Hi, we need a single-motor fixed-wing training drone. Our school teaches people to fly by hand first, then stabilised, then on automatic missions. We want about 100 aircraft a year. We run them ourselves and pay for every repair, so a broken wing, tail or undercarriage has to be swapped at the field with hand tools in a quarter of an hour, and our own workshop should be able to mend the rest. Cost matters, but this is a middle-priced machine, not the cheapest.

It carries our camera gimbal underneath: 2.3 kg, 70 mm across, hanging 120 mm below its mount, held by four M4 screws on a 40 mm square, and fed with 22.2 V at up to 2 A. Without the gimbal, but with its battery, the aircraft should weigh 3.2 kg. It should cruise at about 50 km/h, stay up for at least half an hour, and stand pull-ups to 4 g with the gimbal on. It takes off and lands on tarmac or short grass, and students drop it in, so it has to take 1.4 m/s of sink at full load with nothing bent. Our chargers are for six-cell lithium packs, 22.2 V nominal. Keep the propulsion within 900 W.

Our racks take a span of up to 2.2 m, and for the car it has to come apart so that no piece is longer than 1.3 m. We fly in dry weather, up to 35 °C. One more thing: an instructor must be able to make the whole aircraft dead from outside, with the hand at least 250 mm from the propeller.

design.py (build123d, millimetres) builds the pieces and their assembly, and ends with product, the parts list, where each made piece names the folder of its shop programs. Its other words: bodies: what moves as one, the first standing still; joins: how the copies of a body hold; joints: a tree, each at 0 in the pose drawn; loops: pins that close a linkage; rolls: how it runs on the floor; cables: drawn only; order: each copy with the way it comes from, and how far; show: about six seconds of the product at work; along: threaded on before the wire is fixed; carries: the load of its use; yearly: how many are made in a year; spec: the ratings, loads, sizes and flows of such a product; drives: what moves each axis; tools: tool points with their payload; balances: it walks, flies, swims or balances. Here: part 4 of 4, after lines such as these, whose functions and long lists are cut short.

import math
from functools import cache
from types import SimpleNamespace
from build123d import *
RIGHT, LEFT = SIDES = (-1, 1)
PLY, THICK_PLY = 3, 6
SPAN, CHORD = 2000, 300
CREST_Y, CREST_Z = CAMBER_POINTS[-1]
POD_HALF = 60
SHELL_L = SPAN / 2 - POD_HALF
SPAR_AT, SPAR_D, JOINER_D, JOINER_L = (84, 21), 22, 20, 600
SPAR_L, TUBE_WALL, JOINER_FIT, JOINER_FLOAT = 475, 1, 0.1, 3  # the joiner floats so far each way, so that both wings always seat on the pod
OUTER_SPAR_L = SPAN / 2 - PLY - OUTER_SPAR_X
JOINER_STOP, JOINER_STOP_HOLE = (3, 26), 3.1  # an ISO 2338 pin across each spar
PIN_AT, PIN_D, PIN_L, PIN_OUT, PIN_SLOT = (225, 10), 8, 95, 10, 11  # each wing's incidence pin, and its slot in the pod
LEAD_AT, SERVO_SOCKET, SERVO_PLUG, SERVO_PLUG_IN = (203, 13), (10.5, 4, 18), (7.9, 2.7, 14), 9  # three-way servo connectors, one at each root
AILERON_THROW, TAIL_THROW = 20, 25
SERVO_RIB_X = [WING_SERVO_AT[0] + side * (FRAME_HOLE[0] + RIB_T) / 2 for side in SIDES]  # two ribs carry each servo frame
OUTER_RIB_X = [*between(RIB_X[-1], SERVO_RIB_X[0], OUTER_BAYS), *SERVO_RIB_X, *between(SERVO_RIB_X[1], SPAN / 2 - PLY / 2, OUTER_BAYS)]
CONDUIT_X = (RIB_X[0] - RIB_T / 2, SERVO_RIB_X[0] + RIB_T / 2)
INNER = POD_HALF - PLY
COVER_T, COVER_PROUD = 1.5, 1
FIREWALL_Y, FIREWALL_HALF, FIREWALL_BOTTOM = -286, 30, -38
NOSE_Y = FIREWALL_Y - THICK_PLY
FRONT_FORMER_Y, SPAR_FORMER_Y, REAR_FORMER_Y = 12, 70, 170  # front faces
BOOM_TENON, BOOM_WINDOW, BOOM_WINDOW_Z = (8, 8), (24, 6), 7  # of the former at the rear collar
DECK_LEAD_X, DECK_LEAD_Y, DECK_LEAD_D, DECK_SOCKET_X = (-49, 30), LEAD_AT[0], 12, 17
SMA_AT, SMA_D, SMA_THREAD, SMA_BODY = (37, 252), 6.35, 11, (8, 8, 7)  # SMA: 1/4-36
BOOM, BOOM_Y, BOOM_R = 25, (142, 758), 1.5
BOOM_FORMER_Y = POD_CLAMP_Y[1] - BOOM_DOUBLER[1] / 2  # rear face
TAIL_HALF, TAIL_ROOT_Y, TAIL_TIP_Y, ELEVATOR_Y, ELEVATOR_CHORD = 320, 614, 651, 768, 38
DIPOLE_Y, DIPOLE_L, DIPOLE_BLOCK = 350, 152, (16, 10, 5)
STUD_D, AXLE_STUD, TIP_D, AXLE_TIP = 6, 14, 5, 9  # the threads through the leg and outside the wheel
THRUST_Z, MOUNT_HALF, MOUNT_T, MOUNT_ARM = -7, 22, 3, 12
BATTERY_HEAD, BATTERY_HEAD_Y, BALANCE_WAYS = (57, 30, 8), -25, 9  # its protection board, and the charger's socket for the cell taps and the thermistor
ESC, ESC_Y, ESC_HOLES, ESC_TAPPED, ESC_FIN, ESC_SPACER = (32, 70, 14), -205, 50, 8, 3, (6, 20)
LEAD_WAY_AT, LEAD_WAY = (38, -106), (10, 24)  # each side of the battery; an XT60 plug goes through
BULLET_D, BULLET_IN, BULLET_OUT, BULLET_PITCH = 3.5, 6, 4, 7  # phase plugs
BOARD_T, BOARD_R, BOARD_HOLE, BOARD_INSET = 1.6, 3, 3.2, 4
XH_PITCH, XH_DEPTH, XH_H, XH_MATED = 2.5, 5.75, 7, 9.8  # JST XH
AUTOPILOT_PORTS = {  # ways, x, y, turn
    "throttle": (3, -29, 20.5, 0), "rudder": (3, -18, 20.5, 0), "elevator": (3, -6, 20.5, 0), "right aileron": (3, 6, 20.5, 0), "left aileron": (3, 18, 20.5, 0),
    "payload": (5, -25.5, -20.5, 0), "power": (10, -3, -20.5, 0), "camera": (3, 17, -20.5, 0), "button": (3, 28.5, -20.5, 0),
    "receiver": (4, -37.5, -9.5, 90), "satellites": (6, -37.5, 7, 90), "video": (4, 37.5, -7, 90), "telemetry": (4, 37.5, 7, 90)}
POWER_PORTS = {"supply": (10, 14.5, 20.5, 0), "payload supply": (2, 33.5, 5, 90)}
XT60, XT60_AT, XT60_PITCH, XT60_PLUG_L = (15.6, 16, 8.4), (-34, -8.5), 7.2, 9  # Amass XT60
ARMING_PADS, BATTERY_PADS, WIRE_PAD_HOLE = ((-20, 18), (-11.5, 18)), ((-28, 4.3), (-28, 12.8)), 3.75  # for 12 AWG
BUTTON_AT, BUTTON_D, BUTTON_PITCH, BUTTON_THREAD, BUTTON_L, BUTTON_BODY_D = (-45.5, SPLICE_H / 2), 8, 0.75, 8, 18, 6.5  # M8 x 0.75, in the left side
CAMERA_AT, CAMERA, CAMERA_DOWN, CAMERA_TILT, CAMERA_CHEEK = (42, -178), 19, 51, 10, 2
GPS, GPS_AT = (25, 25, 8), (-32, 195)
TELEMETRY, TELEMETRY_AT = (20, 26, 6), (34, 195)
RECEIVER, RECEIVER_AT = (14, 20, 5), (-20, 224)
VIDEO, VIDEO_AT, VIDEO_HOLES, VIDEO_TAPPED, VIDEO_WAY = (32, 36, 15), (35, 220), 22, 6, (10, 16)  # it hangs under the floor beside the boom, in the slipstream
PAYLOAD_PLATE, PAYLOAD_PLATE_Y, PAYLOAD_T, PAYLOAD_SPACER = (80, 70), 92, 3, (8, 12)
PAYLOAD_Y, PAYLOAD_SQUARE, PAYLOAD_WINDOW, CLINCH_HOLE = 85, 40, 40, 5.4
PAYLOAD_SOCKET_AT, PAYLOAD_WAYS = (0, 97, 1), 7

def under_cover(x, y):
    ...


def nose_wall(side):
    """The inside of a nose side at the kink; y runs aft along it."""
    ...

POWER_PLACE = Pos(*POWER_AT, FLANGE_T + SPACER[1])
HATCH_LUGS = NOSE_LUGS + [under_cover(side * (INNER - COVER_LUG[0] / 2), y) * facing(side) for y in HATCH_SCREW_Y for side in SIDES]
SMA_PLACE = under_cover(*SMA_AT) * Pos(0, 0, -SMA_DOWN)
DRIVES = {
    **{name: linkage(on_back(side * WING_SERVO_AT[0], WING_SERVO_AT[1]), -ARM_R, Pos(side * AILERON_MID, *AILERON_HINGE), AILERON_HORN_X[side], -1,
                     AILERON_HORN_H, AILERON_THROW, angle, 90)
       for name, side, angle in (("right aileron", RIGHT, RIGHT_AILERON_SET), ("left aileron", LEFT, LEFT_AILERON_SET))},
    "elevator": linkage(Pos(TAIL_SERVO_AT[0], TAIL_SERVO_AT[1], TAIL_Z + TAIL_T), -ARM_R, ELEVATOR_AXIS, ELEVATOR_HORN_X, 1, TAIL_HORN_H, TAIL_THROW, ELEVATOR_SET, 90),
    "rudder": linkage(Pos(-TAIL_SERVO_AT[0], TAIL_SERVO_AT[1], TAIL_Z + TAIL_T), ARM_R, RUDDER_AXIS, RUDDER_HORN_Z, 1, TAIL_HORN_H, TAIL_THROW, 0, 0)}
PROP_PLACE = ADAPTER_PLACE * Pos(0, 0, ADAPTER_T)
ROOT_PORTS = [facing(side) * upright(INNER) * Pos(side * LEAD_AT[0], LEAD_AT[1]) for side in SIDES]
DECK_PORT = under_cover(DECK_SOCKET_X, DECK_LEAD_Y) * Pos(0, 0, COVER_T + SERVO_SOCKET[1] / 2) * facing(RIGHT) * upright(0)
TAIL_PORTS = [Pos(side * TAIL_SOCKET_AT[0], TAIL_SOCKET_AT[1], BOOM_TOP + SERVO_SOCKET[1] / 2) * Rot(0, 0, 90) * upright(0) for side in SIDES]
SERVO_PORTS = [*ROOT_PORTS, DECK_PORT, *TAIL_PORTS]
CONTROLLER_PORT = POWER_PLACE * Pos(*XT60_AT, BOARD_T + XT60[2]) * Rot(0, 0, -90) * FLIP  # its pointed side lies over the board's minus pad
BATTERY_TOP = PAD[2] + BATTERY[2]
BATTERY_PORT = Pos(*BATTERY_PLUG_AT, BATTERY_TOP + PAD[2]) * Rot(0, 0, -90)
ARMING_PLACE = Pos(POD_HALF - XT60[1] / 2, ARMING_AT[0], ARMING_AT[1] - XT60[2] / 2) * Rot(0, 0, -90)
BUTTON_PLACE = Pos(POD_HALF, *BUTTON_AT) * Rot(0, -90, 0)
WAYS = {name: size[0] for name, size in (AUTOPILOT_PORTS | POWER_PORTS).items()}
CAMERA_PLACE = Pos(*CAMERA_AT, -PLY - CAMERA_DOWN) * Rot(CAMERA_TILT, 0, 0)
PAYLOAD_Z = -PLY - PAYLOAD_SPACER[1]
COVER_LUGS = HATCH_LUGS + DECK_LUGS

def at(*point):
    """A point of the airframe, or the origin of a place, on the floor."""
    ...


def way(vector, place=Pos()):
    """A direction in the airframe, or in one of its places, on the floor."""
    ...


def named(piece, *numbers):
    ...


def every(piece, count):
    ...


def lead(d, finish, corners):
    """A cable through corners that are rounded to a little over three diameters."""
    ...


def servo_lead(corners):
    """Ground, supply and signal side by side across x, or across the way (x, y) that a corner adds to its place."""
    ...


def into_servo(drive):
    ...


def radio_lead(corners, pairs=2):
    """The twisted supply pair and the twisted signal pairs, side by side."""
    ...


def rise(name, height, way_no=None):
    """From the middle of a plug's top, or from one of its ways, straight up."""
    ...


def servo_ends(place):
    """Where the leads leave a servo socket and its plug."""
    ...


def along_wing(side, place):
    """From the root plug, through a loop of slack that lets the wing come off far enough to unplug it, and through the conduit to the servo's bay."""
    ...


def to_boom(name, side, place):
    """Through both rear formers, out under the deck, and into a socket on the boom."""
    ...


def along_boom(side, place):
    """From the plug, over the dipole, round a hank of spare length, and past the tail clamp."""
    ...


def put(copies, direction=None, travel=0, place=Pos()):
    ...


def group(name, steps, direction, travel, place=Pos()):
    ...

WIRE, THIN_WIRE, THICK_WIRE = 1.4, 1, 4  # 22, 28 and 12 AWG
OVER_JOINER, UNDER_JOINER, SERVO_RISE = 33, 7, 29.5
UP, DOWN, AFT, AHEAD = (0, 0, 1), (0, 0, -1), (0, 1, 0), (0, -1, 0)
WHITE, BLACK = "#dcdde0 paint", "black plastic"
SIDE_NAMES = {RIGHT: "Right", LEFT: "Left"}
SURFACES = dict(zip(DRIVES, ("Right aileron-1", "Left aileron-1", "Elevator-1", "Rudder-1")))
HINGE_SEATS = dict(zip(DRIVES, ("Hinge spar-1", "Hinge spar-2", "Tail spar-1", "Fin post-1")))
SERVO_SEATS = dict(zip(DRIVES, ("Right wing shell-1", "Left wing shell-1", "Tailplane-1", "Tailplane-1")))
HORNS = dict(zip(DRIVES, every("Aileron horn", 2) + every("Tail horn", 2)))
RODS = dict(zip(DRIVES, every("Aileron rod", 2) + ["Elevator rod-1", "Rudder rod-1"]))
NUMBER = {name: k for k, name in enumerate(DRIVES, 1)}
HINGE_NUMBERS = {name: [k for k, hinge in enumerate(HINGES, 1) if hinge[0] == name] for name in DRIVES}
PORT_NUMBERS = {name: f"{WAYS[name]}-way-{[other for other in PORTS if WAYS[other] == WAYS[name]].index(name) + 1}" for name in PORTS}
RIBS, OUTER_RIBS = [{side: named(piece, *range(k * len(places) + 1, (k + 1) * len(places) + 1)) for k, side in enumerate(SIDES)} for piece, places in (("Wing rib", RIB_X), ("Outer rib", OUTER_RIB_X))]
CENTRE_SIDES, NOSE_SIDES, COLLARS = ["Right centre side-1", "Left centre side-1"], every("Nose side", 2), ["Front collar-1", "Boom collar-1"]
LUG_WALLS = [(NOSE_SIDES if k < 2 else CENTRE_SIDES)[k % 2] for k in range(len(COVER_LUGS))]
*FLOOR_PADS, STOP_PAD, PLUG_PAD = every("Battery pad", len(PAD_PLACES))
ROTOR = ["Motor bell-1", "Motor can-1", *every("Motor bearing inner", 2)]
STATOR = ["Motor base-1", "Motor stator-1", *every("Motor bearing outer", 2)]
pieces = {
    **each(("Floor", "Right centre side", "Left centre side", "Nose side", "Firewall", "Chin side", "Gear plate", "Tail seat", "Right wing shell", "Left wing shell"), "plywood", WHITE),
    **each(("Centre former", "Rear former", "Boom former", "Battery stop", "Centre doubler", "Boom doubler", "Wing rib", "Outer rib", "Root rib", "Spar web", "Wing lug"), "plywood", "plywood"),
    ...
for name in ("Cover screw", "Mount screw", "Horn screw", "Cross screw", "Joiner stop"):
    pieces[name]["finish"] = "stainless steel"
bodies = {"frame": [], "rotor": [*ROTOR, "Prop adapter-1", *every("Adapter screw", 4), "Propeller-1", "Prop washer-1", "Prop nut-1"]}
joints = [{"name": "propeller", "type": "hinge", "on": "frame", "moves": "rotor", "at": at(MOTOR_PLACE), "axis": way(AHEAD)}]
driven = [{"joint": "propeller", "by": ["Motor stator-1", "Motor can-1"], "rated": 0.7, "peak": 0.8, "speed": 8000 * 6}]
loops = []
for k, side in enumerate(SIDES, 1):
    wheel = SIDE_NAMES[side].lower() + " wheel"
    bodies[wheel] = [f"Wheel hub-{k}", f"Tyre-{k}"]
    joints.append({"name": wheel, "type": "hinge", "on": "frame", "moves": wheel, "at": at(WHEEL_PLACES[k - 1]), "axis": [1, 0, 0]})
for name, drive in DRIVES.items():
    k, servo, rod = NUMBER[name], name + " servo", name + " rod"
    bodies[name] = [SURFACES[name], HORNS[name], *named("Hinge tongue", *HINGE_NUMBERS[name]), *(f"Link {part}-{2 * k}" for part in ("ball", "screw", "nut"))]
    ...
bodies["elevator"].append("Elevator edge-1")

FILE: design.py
glued = [
    *[(copy, "Floor-1") for copy in (*CENTRE_SIDES, *NOSE_SIDES, *every("Centre former", 2), *every("Chin side", 2), "Rear former-1", "Boom former-1", "Firewall-1", "Battery stop-1",
                                     "Centre doubler-1", "Boom doubler-1", "Gear plate-1", "Payload socket-1", *FLOOR_PADS)], (STOP_PAD, "Battery stop-1"), (PLUG_PAD, "Battery-1"),
    # These stick by foam tape, and can be peeled off
    *[(copy, "Floor-1") for copy in ("Satellite receiver-1", "Telemetry radio-1", "Control receiver-1")],
    *[(copy, "Boom-1") for copy in ("Dipole-1", *named("Servo socket", 4, 5))], ("Servo socket-3", "Deck-1"),
    *[(copy, wall) for wall in CENTRE_SIDES for copy in (*every("Centre former", 2), "Rear former-1", "Boom former-1", "Boom doubler-1")],
    ("Boom doubler-1", "Boom former-1"), ("Antenna bracket-1", "Boom doubler-1"), *[("Belly plate-1", copy) for copy in ("Floor-1", *NOSE_SIDES)],
    *[pair for walls in (NOSE_SIDES, CENTRE_SIDES) for pair in zip(every("Kink splice", 2), walls)], *zip(every("Servo socket", 2), CENTRE_SIDES),
    *[(wall, "Firewall-1") for wall in NOSE_SIDES + every("Chin side", 2)], *zip(every("Cover lug", len(COVER_LUGS)), LUG_WALLS),
    *[pair for k, side in enumerate(SIDES, 1) for pair in (
        *[(copy, f"{SIDE_NAMES[side]} wing shell-1") for copy in (*RIBS[side], *OUTER_RIBS[side], f"Root rib-{k}", f"Tip rib-{k}", f"Spar web-{k}", f"Hinge spar-{k}", f"Trailing strip-{k}")],
        *[(copy, f"{beam}-{k}") for copy in (*RIBS[side], f"Root rib-{k}") for beam in ("Main spar", "Spar web")],
        *[(copy, f"{beam}-{k}") for copy in (*OUTER_RIBS[side], f"Tip rib-{k}") for beam in ("Outer spar", "Spar web")], (f"Outer spar-{k}", f"Main spar-{k}"),
        *[(copy, f"Trailing strip-{k}") for copy in (*RIBS[side], f"Root rib-{k}")], *[(copy, f"Hinge spar-{k}") for copy in (*OUTER_RIBS[side], f"Tip rib-{k}")],
        *[(copy, f"Incidence pin-{k}") for copy in (RIBS[side][0], f"Root rib-{k}")], *[(copy, f"Conduit-{k}") for copy in (RIBS[side][0], OUTER_RIBS[side][OUTER_RIB_X.index(SERVO_RIB_X[0])])],
        *[(f"Servo frame-{k}", OUTER_RIBS[side][OUTER_RIB_X.index(x)]) for x in SERVO_RIB_X], (f"Wing lug-{k}", f"Root rib-{k}"), (f"Joiner stop-{k}", f"Main spar-{k}"))],
    ("Tailplane strip-1", "Tailplane-1"), ("Elevator edge-1", "Elevator-1"), *[("Fin spar-1", copy) for copy in ("Fin-1", "Tail bracket-1", "Boom-1")],
    *[(copy, "Tail seat-1") for copy in ("Tail bracket-1", "Tailplane-1", "Tailplane strip-1", "Tail spar-1", "Fin-1")],
    ("Tail spar-1", "Tailplane-1"), ("Fin-1", "Tailplane-1"), ("Fin post-1", "Fin-1"), ("Tail skid-1", "Tail bracket-1"),
    *zip(COLLARS, ("Centre doubler-1", "Boom doubler-1")),
    *[pair for name in DRIVES for pair in (
        (HORNS[name], SURFACES[name]), (f"Servo frame-{NUMBER[name]}", SERVO_SEATS[name]),
        *[(f"Hinge fork-{k}", HINGE_SEATS[name]) for k in HINGE_NUMBERS[name]], *[(f"Hinge tongue-{k}", SURFACES[name]) for k in HINGE_NUMBERS[name]])]]
pressed = [
    *zip(every("Cover insert", len(COVER_LUGS)), every("Cover lug", len(COVER_LUGS))), ("Bracket insert-1", "Camera bracket-1"),
    *[(copy, "Floor-1") for copy in every("Wing insert", 2) + every("Gear nut", 4) + every("Board insert", 4) + every("Autopilot insert", 4) + every("Payload insert", 4)],
    *[(copy, "Centre doubler-1") for copy in named("Boom insert", 1, 2) + every("Payload insert", 4) + every("Wing insert", 2) + every("Autopilot insert", 4)],
    *zip(every("Cross insert", 2), ("Centre doubler-1", "Tail seat-1")),
    *[(copy, "Boom doubler-1") for copy in named("Boom insert", 3, 4)], *[(copy, "Gear plate-1") for copy in named("Board insert", 1, 3)],
    *[(copy, "Firewall-1") for copy in every("Firewall insert", 4)], *[(copy, "Tail bracket-1") for copy in every("Tail insert", 2)], *[(copy, "Payload plate-1") for copy in every("Payload nut", 4)],
    # Plugs hold by their sprung contacts and come out by hand
    *[(copy, "Speed controller-1") for copy in every("Phase plug", 3)], *zip(every("Servo plug", len(SERVO_PORTS)), every("Servo socket", len(SERVO_PORTS))),
    *[(f"{name} plug-1", f"{name} socket-1") for name in ("Battery", "Controller", "Arming")], *[(f"Plug {number}", f"Socket {number}") for number in PORT_NUMBERS.values()]]
joins = [
    *[[*pair, "glue"] for pair in glued], *[[*pair, "press"] for pair in pressed],
    *[["Boom-1", holder, "clamp"] for holder in (*COLLARS, "Tail bracket-1")],
    ["Controller socket-1", "Power board-1", "solder"], *[[f"Battery {half}-1", PLUG_PAD, "rests"] for half in ("socket", "plug")],
    *[[f"Socket {number}", "Power board-1" if name in POWER_PORTS else "Autopilot-1", "solder"] for name, number in PORT_NUMBERS.items()],
    # The straps close by hook and loop
    *[[strap, held, "tie"] for strap in every("Battery strap", 2) for held in ("Battery-1", "Floor-1")], ["Cable tie-1", "Boom-1", "tie"], ["Hank tie-1", "Boom-1", "tie"]]


def hang(name):
    """Hinges and control surface."""
    drive, k = DRIVES[name], NUMBER[name]
    steps = [put(SURFACES[name]), put(HORNS[name], UP, 8, drive.surface)]
    if name == "elevator":
        steps.append(put("Elevator edge-1", AFT, 10, drive.surface))
    if name.endswith("aileron"):
        steps += [put(named("Horn screw", 2 * k - 1, 2 * k), UP, 22, drive.surface), put(f"Horn plate-{k}", DOWN, 6, drive.surface), put(named("Horn nut", 2 * k - 1, 2 * k), DOWN, 4, drive.surface)]
    return [*[put([f"Hinge fork-{n}", f"Hinge tongue-{n}"], AFT, 15) for n in HINGE_NUMBERS[name]], *group(name, steps, AFT, 15, drive.surface)]


def connect(name):
    """Servo, arm and pushrod."""
    drive, k = DRIVES[name], NUMBER[name]
    ends = (2 * k - 1, 2 * k)
    return [put(f"Servo frame-{k}", UP, 12, drive.frame), put([f"Servo case-{k}", f"Servo output-{k}"], UP, 25, drive.servo), put(named("Servo screw", *ends), UP, 12, drive.servo),
            put(f"Servo arm-{k}", UP, 6, drive.servo), put(f"Arm screw-{k}", UP, 8, drive.servo),
            *group(name + " pushrod", [put(RODS[name]), *[put(copies, AHEAD, 10, link) for n, link in zip(ends, drive.links)
                                                           for copies in (f"Jam nut-{n}", [f"Link socket-{n}", f"Link ball-{n}"])]], UP, 12, drive.servo),
            *[step for n, ball in zip(ends, drive.balls) for step in (put(f"Link screw-{n}", UP, 13, ball), put(f"Link nut-{n}", DOWN, 3, ball))]]


def wing(k, side):
    outward, inward, name = (side, 0, 0), (-side, 0, 0), SIDE_NAMES[side].lower()
    steps = [put(f"Spar web-{k}"), put(RIBS[side] + OUTER_RIBS[side], UP, CREST_Z), *group(name + " root", [put(f"Root rib-{k}"), put(f"Wing lug-{k}", outward, 28)], inward, 20),
             put(f"Main spar-{k}", inward, SPAR_L), put(f"Outer spar-{k}", outward, OUTER_SPAR_L), put(f"Joiner stop-{k}", AFT, JOINER_STOP[1]), put(f"Conduit-{k}", outward, CONDUIT_X[1]),
             put(f"Incidence pin-{k}", inward, PIN_L), put(f"Tip rib-{k}", outward, 10), put([f"Trailing strip-{k}", f"Hinge spar-{k}"], AFT, 15),
             put(f"{SIDE_NAMES[side]} wing shell-1", outward, SHELL_L + 10),  # it is sprung open and closed over the frame
             *hang(name + " aileron"), *connect(name + " aileron")]
    return [put(f"Servo plug-{k}", outward, SERVO_PLUG[2]), *group(name + " wing", steps, outward, JOINER_L / 2), put(f"Wing washer-{k}", UP, 40), put(f"Wing screw-{k}", UP, 45)]


def wheel_steps(k, side):
    outward, inward = (side, 0, 0), (-side, 0, 0)
    return [put(f"Axle-{k}", outward, AXLE_STUD + 3), put(f"Axle nut-{k}", inward, 10),
            put([f"Wheel hub-{k}", f"Tyre-{k}"], outward, 50), put(f"Wheel washer-{k}", outward, 12), put(f"Wheel nut-{k}", outward, 12)]


def sideways(copy, place, first, then):
    """Drawn out of its seat by first, and lifted clear by then."""
    return {"put": [copy], "path": [way(first, place), way((0, 0, then))]}


tail = [
    put("Boom-1"), *group("tail bracket", [put("Tail bracket-1"), put(every("Tail insert", 2), UP, 8), put("Tail skid-1", AFT, 15)], AFT, BOOM_Y[1] - TAIL_ROOT_Y),
    *group("tail seat", [put("Tail seat-1"), put("Cross insert-2", UP, 8)], UP, 10),
    put([*named("Collar washer", 5, 6), "Cross washer-2"], DOWN, 20), put("Cross screw-2", DOWN, 40), put(every("Tail screw", 2), DOWN, 30),
    *group("tailplane", [put("Tailplane-1"), put("Tailplane strip-1", DOWN, 10), put("Tail spar-1", AFT, 10)], UP, 10), *hang("elevator"), *connect("elevator"),
    *group("fin", [put("Fin-1"), put("Fin spar-1", (1, 0, 0), 10), put("Fin post-1", AFT, 10)], UP, 60), *hang("rudder"), *connect("rudder"), put("Dipole-1", UP, 10)]
motor = [
    put(STATOR + ROTOR), put("Cross mount-1", AFT, 10), put(every("Motor screw", 4), AFT, 10), put("Prop adapter-1", AHEAD, 10), put(every("Adapter screw", 4), AHEAD, 30)]
order = [  # plugs are put in without the leads that they end, and pod and wings are painted once they are glued
    put("Floor-1"), put(["Centre doubler-1", *every("Centre former", 2), "Rear former-1", "Boom former-1", "Battery stop-1"], UP, 10), put("Boom doubler-1", UP, 20), put("Gear plate-1", DOWN, 10),
    put(every("Gear nut", 4) + every("Board insert", 4) + every("Boom insert", 4) + every("Payload insert", 4) + ["Cross insert-1"], UP, 10),
    put(every("Wing insert", 2) + every("Autopilot insert", 4) + COLLARS + every("Chin side", 2) + ["Payload socket-1"], DOWN, 20),
    *group("firewall", [put("Firewall-1"), put(every("Firewall insert", 4), AFT, 10)], AHEAD, 15),
    *[step for side, centre, nose in zip(SIDES, CENTRE_SIDES, NOSE_SIDES) for step in (put(centre, (side, 0, 0), 10), put(nose, (side, 0, 0), 10, nose_wall(side)))], put("Belly plate-1", DOWN, 10),
    *[step for k, side in enumerate(SIDES, 1) for step in (sideways(f"Kink splice-{k}", Pos(), (-5 * side, 0, 0), 40), put(f"Servo socket-{k}", (side, 0, 0), 10))],
    *[step for k, lug in enumerate(COVER_LUGS, 1) for step in (
        {"put": [f"Cover lug-{k}"], "path": [way((-5, 0, 0), lug), way((0, 0, 15), lug)]}, put(f"Cover insert-{k}", UP, 8, lug))],
    put("Safety button-1", DOWN, BUTTON_L + 2, BUTTON_PLACE), sideways("Button nut-1", BUTTON_PLACE, (0, 0, BUTTON_L), 30),
    put(every("Controller spacer", 2), DOWN, 30), put("Speed controller-1", DOWN, 20), put(every("Controller screw", 2), UP, 45),
    *group("tail", tail, AFT, CHORD - BOOM_Y[0] + 10), put(every("Collar washer", 4) + ["Cross washer-1"], DOWN, 30),
    put("Cross screw-1", DOWN, 40), put(every("Collar screw", 2) + every("Pinch screw", 2), DOWN, 40),
    *group("undercarriage", [put("Leg bow-1"), *[step for k, side in enumerate(SIDES, 1) for step in wheel_steps(k, side)]], DOWN, 20), put(every("Gear screw", 4), DOWN, 20),
    *group("motor", motor, AHEAD, 10), put(every("Mount screw", 4), AHEAD, 45), {"put": every("Phase plug", 3), "path": [way((0, -8, 0)), way((0, 0, -20))]},
    put(every("Board spacer", 4) + every("Damper", 4), UP, 45),
    *group("power board", [put("Power board-1"), put(["Controller socket-1", *("Socket " + PORT_NUMBERS[name] for name in POWER_PORTS)], UP, 5)], UP, 40),
    put(every("Board screw", 4), UP, 50),
    # The sockets of the arming plug and the battery are soldered to the power board's leads on the bench, and go through the front former's windows
    sideways("Arming socket-1", ARMING_PLACE, (0, -15, 0), 40), put(every("Arming screw", 2), AFT, 10, ARMING_PLACE), sideways("Controller plug-1", CONTROLLER_PORT, (0, 10, 0), 35),
    *group("autopilot", [put("Autopilot-1"), put(["Socket " + PORT_NUMBERS[name] for name in AUTOPILOT_PORTS], UP, 5)], UP, 40), put(every("Autopilot screw", 4), UP, 45),
    put("Video transmitter-1", DOWN, 20), put(every("Video screw", 2), UP, 40), put(["Satellite receiver-1", "Telemetry radio-1", "Control receiver-1"], UP, 40),
    put("Antenna bracket-1", UP, 20), {"put": ["Antenna jack-1"], "path": [way((-12, 0, 0)), way((0, 0, 25), SMA_PLACE)]}, put("Antenna nut-1", UP, SMA_THREAD, SMA_PLACE),
    *group("camera", [put("Camera bracket-1"), put("Bracket insert-1", UP, 8), put("Camera-1", DOWN, 25),
                      *[put(f"Camera screw-{k}", (side, 0, 0), 8) for k, side in enumerate(SIDES, 1)]], DOWN, 40), put("Bracket screw-1", UP, 50),
    put(every("Payload spacer", 4), DOWN, 10), *group("payload plate", [put("Payload plate-1"), put(every("Payload nut", 4), UP, 5)], DOWN, 10), put(every("Payload screw", 4), DOWN, 24),
    put("Joiner-1", (1, 0, 0), JOINER_L / 2 + POD_HALF + 10), *[step for k, side in enumerate(SIDES, 1) for step in wing(k, side)],
    put(["Plug " + number for number in PORT_NUMBERS.values()], UP, 30), put(named("Servo socket", 4, 5), UP, 10),
    *[sideways(f"Servo plug-{k}", place, (0, 0, SERVO_PLUG_IN + 1), 10) for k, place in enumerate(TAIL_PORTS, 4)], {"put": ["Cable tie-1", "Hank tie-1"], "in_place": "tied"},
    # The two halves of the right aileron's lead come up through the deck's holes and meet on top of it; the slit grommets go in after them
    put("Deck-1", UP, 20, SMA_PLACE), *[put(f"Cover screw-{k}", UP, 10, COVER_LUGS[k - 1]) for k in range(len(HATCH_LUGS) + 1, len(COVER_LUGS) + 1)],
    {"put": every("Grommet", 2), "in_place": "opened"}, put("Servo socket-3", UP, 10), sideways("Servo plug-3", DECK_PORT, (0, 0, SERVO_PLUG_IN + 1), 10),
    put(["Antenna stalk-1", "Antenna cap-1"], UP, 8, SMA_PLACE),
    put([*FLOOR_PADS, STOP_PAD], UP, 40), put("Battery-1", UP, 40), put(PLUG_PAD, UP, 20), {"put": every("Battery strap", 2), "in_place": "threaded"},
    *group("battery connector", [put("Battery socket-1"), put("Battery plug-1", AFT, 10, BATTERY_PORT)], UP, 30),
    put("Hatch-1", UP, 10), *[put(f"Cover screw-{k}", UP, 10, lug) for k, lug in enumerate(HATCH_LUGS, 1)],
    put("Propeller-1", AHEAD, 30), put("Prop washer-1", AHEAD, 15), put("Prop nut-1", AHEAD, 15), put("Arming plug-1", AFT, 10, ARMING_PLACE)]

# Rails
#   22.2 V (25.2 V charged), 38 A at full throttle: battery, 12 AWG pair, XT60 plug, 12 AWG pair, power board, 12 AWG pair out to the arming plug and back, shunt, XT60 plug, 12 AWG pair, 60 A speed controller.
#   The speed controller limits the motor's current to 38 A, whatever the pack's volts: 0.78 N m, 8000 rpm and 840 W standing. The autopilot reads the shunt, and trims the throttle above 900 W.
#   The arming plug is the main switch and the stop: pulled from outside, 320 behind the propeller, it takes the power off every rail. The pack's board guards its charging only.
#   6 V, 5 A for the servos and 5 V, 2 A for the avionics: a regulator each on the power board, fused before and after. Ten 22 AWG cores take them to the autopilot: two for each
#   rail, four for the return, and the volts and amperes measured. 3.3 V, 0.3 A for the controller and its sensors: a regulator on the autopilot.
#   On the autopilot a resettable fuse feeds each servo, and one each the logic, the control receiver, the other radios and the video.
#   22.2 V, 2 A for the payload: a fuse on the power board, and a 22 AWG pair to the payload's socket.
# Loads and inputs
#   Motor: three 14 AWG phase leads, plugged into the speed controller, which commutates from back EMF and takes its throttle signal from the autopilot. No encoder or brake.
#   Aileron, elevator and rudder servos, 1 A each when stalled, with their own drivers and potentiometers: three 22 AWG wires each, crimped into plugs of the autopilot's rear row.
#   The aileron leads part at the wing roots, the right one also on the deck, and the tail's leads on the boom.
#   Satellite receiver with the compass, 45 behind the autopilot and 130 behind the power board: six cores from the right row, for supply, serial link and I2C.
#   Telemetry radio, control receiver, video transmitter: four cores each from the side rows. Camera: three cores from the front row.
#   Payload: five cores from the front row to its socket, for its serial link, shutter and video; a switch on the autopilot sends either camera to the transmitter.
#   Safety button: three cores to the front row. Held for two seconds on the ground, it has the controller enable the outputs' buffer; in flight it is not read.
#   Dipole and video antenna: coaxial leads from the control receiver and the video transmitter. The telemetry radio's aerial is on its own board.
# A twisted pair, or a lead of several cores in one sleeve, is drawn as one cable; the wires' 130 g or so are in no piece's mass
ESC_BACK, ESC_Z = ESC_Y + ESC[1] / 2, -PLY - ESC_SPACER[1] - (ESC[2] - ESC_FIN) / 2
PHASE_Z, PHASE_Y = THRUST_Z - 17, ESC_Y - ESC[1] / 2 - BULLET_OUT
BATTERY_LEAD_Z, FORMER_MID = BATTERY_TOP + BATTERY_HEAD[2] / 2, FRONT_FORMER_Y + PLY / 2
RED, DARK = "red rubber", "black rubber"


def from_xt60(place, pole, x, along=XT60[1] / 2 + XT60_PLUG_L):
    """Out of a plug's back, or out of its socket's, as far as x."""
    pin = (place * Pos(pole * XT60_PITCH / 2, along, XT60[2] / 2)).position
    return [tuple(pin), (x, pin.Y, pin.Z)]


def to_battery(pole, x):
    """From the battery's plug, over the rear strap, and into the front of the pack's head at x."""
    front = BATTERY_HEAD_Y - BATTERY_HEAD[1] / 2
    return from_xt60(BATTERY_PORT, pole, x) + [(x, front - 10, BATTERY_LEAD_Z), (x, front, BATTERY_LEAD_Z)]


def to_power_board(pole, x, pad):
    """From the battery's socket, along the pack's right side at x, through the front former's right window, and down into its pad."""
    start, end = from_xt60(BATTERY_PORT, pole, x, -XT60[1] / 2), (POWER_PLACE * Pos(*pad, BOARD_T)).position
    return start + [(x, FORMER_MID + 4, BATTERY_LEAD_Z), (end.X, end.Y, BATTERY_LEAD_Z), end]


def to_controller(z, across_way, along_way, x):
    """Along the battery's right side at the height z, down through the floor, and into the speed controller's rear at x."""
    way_x, way_y = across_way - LEAD_WAY_AT[0], LEAD_WAY_AT[1] + along_way
    return [(-49, -40, z), (way_x, way_y + z + 2, z), (way_x, way_y - 15, -17), (x, ESC_BACK + 10, ESC_Z), (x, ESC_BACK, ESC_Z)]


def arming_lead(pole, x, pad, z):
    """Up from the socket's back, through the front former's left window at x, and down into its pad."""
    pin, end = (ARMING_PLACE * Pos(pole * XT60_PITCH / 2, 2.5 - XT60[1] / 2, XT60[2])).position, (POWER_PLACE * Pos(*pad, BOARD_T)).position
    return [pin, (pin.X, pin.Y, z), (x, FORMER_MID, z), (end.X, end.Y, z), end]


def over_joiner(name, x, z):
    """From a plug of the autopilot's front row, over the joiner, and down through the spar former's window at x."""
    return rise(name, z) + [(x, SPAR_AT[0] - 4, z), (x, SPAR_FORMER_Y - 5, 27)]


def supply_core(k):
    start, end = rise("supply", 28.5, k), rise("power", OVER_JOINER, k)
    return start + [((3 * start[0][0] + 2 * end[0][0]) / 5, SPAR_AT[0] - 4, OVER_JOINER)] + end[::-1]


def from_payload(k, z):
    x, y, top = PAYLOAD_SOCKET_AT
    return [(x + (k - (PAYLOAD_WAYS - 1) / 2) * XH_PITCH, y, height) for height in (top, z)]


def into_video(along, z):
    """In the floor's window over the video transmitter."""
    return (VIDEO_AT[0], VIDEO_AT[1] + along, z)


def on_deck(x, lift):
    return (*(under_cover(x, DECK_LEAD_Y) * Pos(0, 0, lift)).position, 0, 1)


DECK_LEAD_Z = COVER_T + SERVO_SOCKET[1] / 2
cables = [
    lead(THICK_WIRE, DARK, to_battery(-1, 17)), lead(THICK_WIRE, RED, to_battery(1, 22)),
    lead(THICK_WIRE, DARK, to_power_board(-1, -37.5, BATTERY_PADS[0])), lead(THICK_WIRE, RED, to_power_board(1, -42.5, BATTERY_PADS[1])),
    lead(THICK_WIRE, RED, from_xt60(CONTROLLER_PORT, 1, -48) + [(-48, FORMER_MID - 2, 8.5)] + to_controller(8, 2.2, 0, 4)),
    lead(THICK_WIRE, DARK, from_xt60(CONTROLLER_PORT, -1, -49) + [(-49, FORMER_MID, 16)] + to_controller(15, -2.2, 0, -4)),
    lead(THICK_WIRE, RED, arming_lead(-1, 46.5, ARMING_PADS[1], 28)), lead(THICK_WIRE, RED, arming_lead(1, 33, ARMING_PADS[0], 29.5)),
    *[lead(3, DARK, [(3.2 * k, NOSE_Y - MOUNT_T, PHASE_Z), (3.2 * k, FIREWALL_Y + 4, PHASE_Z), (5 * k, PHASE_Y - 23, -8), (BULLET_PITCH * k, PHASE_Y - 7, ESC_Z), (BULLET_PITCH * k, PHASE_Y, ESC_Z)])
      for k in (-1, 0, 1)],
    *[lead(WIRE, f"{colour} plastic", supply_core(k)) for k, colour in enumerate(("red", "red", *["black"] * 4, "white", "white", "orange", "orange"))],
    *[lead(THIN_WIRE, "white plastic", from_payload(k, 28.5) + rise("payload", 28.5, k)[::-1]) for k in range(WAYS["payload"])],
    *[lead(WIRE, colour, from_payload(WAYS["payload"] + k, UNDER_JOINER + 2 * (1 - k)) + [(47 + 2.5 * k, SPAR_AT[0] + 3 * k, UNDER_JOINER + 0.5), (47 + 2.5 * k, SPAR_FORMER_Y - 4, 15), (50.5, 58, 24 + 3 * (1 - k))]
           + rise("payload supply", 24 + 3 * (1 - k), k)[::-1]) for k, colour in enumerate(("red plastic", BLACK))],
    lead(WIRE, "#d9a08a plastic", rise("throttle", 31.5) + [(-42, 125, OVER_JOINER), (-42, SPAR_AT[0] - 4, OVER_JOINER), (-38, 60, 24), (-35, FORMER_MID, 21)] + to_controller(21, 0, -8, -10)),
    lead(2, BLACK, over_joiner("button", 47, OVER_JOINER + 2.5) + [(50, FORMER_MID + 15, 21), (38, -5, 19), (34, *BUTTON_AT), (POD_HALF - BUTTON_L, *BUTTON_AT)]),
    lead(2, "yellow plastic", over_joiner("camera", 44, OVER_JOINER + 2.5) + [(44, FORMER_MID + 15, 18), (35, FORMER_MID - 8, 10), (35, LEAD_WAY_AT[1] + 30, 9), (LEAD_WAY_AT[0], LEAD_WAY_AT[1] + 8, 9),
                                                                              tuple((CAMERA_PLACE * Pos(0, CAMERA + 3)).position), tuple((CAMERA_PLACE * Pos(0, (CAMERA - 1) / 2)).position)]),
    *[core for name, side, place, size in (("satellites", RIGHT, GPS_AT, GPS), ("telemetry", LEFT, TELEMETRY_AT, TELEMETRY))
      for core in radio_lead(rise(name, 28.5) + [(side * 40, REAR_FORMER_Y, 21), (side * 40, place[1] - 10, 18), (side * 40, place[1] - 10, size[2])], WAYS[name] // 2)],
    *[core for name, side, end in (("receiver", RIGHT, [(-30, 209, 10), (*RECEIVER_AT, 13), (*RECEIVER_AT, RECEIVER[2])]), ("video", LEFT, [into_video(-2, 9), into_video(-2, -PLY)]))
      for core in radio_lead(rise(name, 28.5) + [(side * 45, 130, 27), (side * 46, REAR_FORMER_Y, 18), (side * 46, 193, 10), *end])],

    lead(1.2, BLACK, [into_video(5, -PLY), into_video(5, BOOM_WINDOW_Z), (7.5, VIDEO_AT[1] + 5, BOOM_WINDOW_Z), (7.5, SMA_AT[1] - 2, BOOM_WINDOW_Z),
                      tuple((SMA_PLACE * Pos(-SMA_BODY[0] / 2, 0, -SMA_BODY[2] / 2)).position)]),
    lead(1.2, BLACK, [(RECEIVER_AT[0] + RECEIVER[0] / 2, RECEIVER_AT[1] - 4, 3), (0, RECEIVER_AT[1] - 4, 3), (0, BOOM_FORMER_Y - 9, BOOM_WINDOW_Z), (0, BOOM_FORMER_Y + 8, BOOM_WINDOW_Z), (0, 272, 4.4),
                      (0, 292, -1), (0, DIPOLE_Y - DIPOLE_BLOCK[1] / 2, -0.5)]),
    *servo_lead(rise("right aileron", SERVO_RISE) + [(10, REAR_FORMER_Y, 21), (12, DECK_LEAD_Y - 2, 18, 1, -1)] + [(*on_deck(DECK_LEAD_X[1], lift)[:3], 0, -1) for lift in (-8, DECK_LEAD_Z)]
                + [(*servo_ends(DECK_PORT)[0], 0, -1)]),
    *servo_lead([(*servo_ends(DECK_PORT)[1], 0, 1), on_deck(DECK_LEAD_X[0] + 16, DECK_LEAD_Z - 1), on_deck(DECK_LEAD_X[0], DECK_LEAD_Z + 3), (DECK_LEAD_X[0], *LEAD_AT, 0, 1), (-INNER, *LEAD_AT, 0, 1)]),
    *servo_lead(rise("left aileron", SERVO_RISE) + [(19, REAR_FORMER_Y, 21), (21, *LEAD_AT, 1, -1), (INNER, *LEAD_AT, 0, -1)]),
    *[core for name, side, place in zip(("right aileron", "left aileron"), SIDES, ROOT_PORTS) for core in servo_lead(along_wing(side, place) + into_servo(name))],
    *[core for name, side, place in zip(("rudder", "elevator"), SIDES, TAIL_PORTS) for corners in (to_boom(name, side, place), along_boom(side, place) + into_servo(name)) for core in servo_lead(corners)]]


def surfaces(aileron, elevator, rudder):
    """Deflections from neutral as values of the joints."""
    return {name: angle - DRIVES[name].angle for name, angle in zip(DRIVES, (aileron, -aileron, elevator, rudder))}


product = {
    "name": "Single-motor fixed-wing training UAV",
    "yearly": 100,
    "pieces": pieces,
    "bodies": bodies,
    "joins": joins,
    "joints": joints,
    "loops": loops,
    "drives": driven,
    "tools": [{"on": "Payload plate-1", "at": at(0, PAYLOAD_Y, PAYLOAD_Z - PAYLOAD_T), "payload_kg": 2.3}],
    "carries": [{"on": ["Payload plate-1"], "newtons": 23}],
    "balances": True,  # it flies
    "rolls": {"along": [0, -1, 0], "wheels": [["right wheel", "Tyre-1"], ["left wheel", "Tyre-2"]]},
    "cables": cables,
    "order": order,
    "show": [
        {"move": surfaces(AILERON_THROW, TAIL_THROW, TAIL_THROW), "seconds": 1},
        {"move": surfaces(-AILERON_THROW, -TAIL_THROW, -TAIL_THROW), "seconds": 1},
        {"move": {**surfaces(0, 0, 0), "propeller": 360}, "seconds": 1},
        {"move": {**surfaces(0, 0, 10), "propeller": 1800, "roll": 200}, "seconds": 1.5, "steady": True},
        {"move": {**surfaces(0, 15, 0), "propeller": 3960, "roll": 700}, "seconds": 1.5, "steady": True}],
    "spec": {"size": [SPAN, 1175, None], "grams": 3200, "volts": 22.2, "watts": 900,
             "loads": [{"on": "Propeller-1", "newtons": 40, "way": way(AHEAD), "at": at(PROP_PLACE)}, {"on": "Payload plate-1", "newtons": 90, "way": way(DOWN)}]},
}
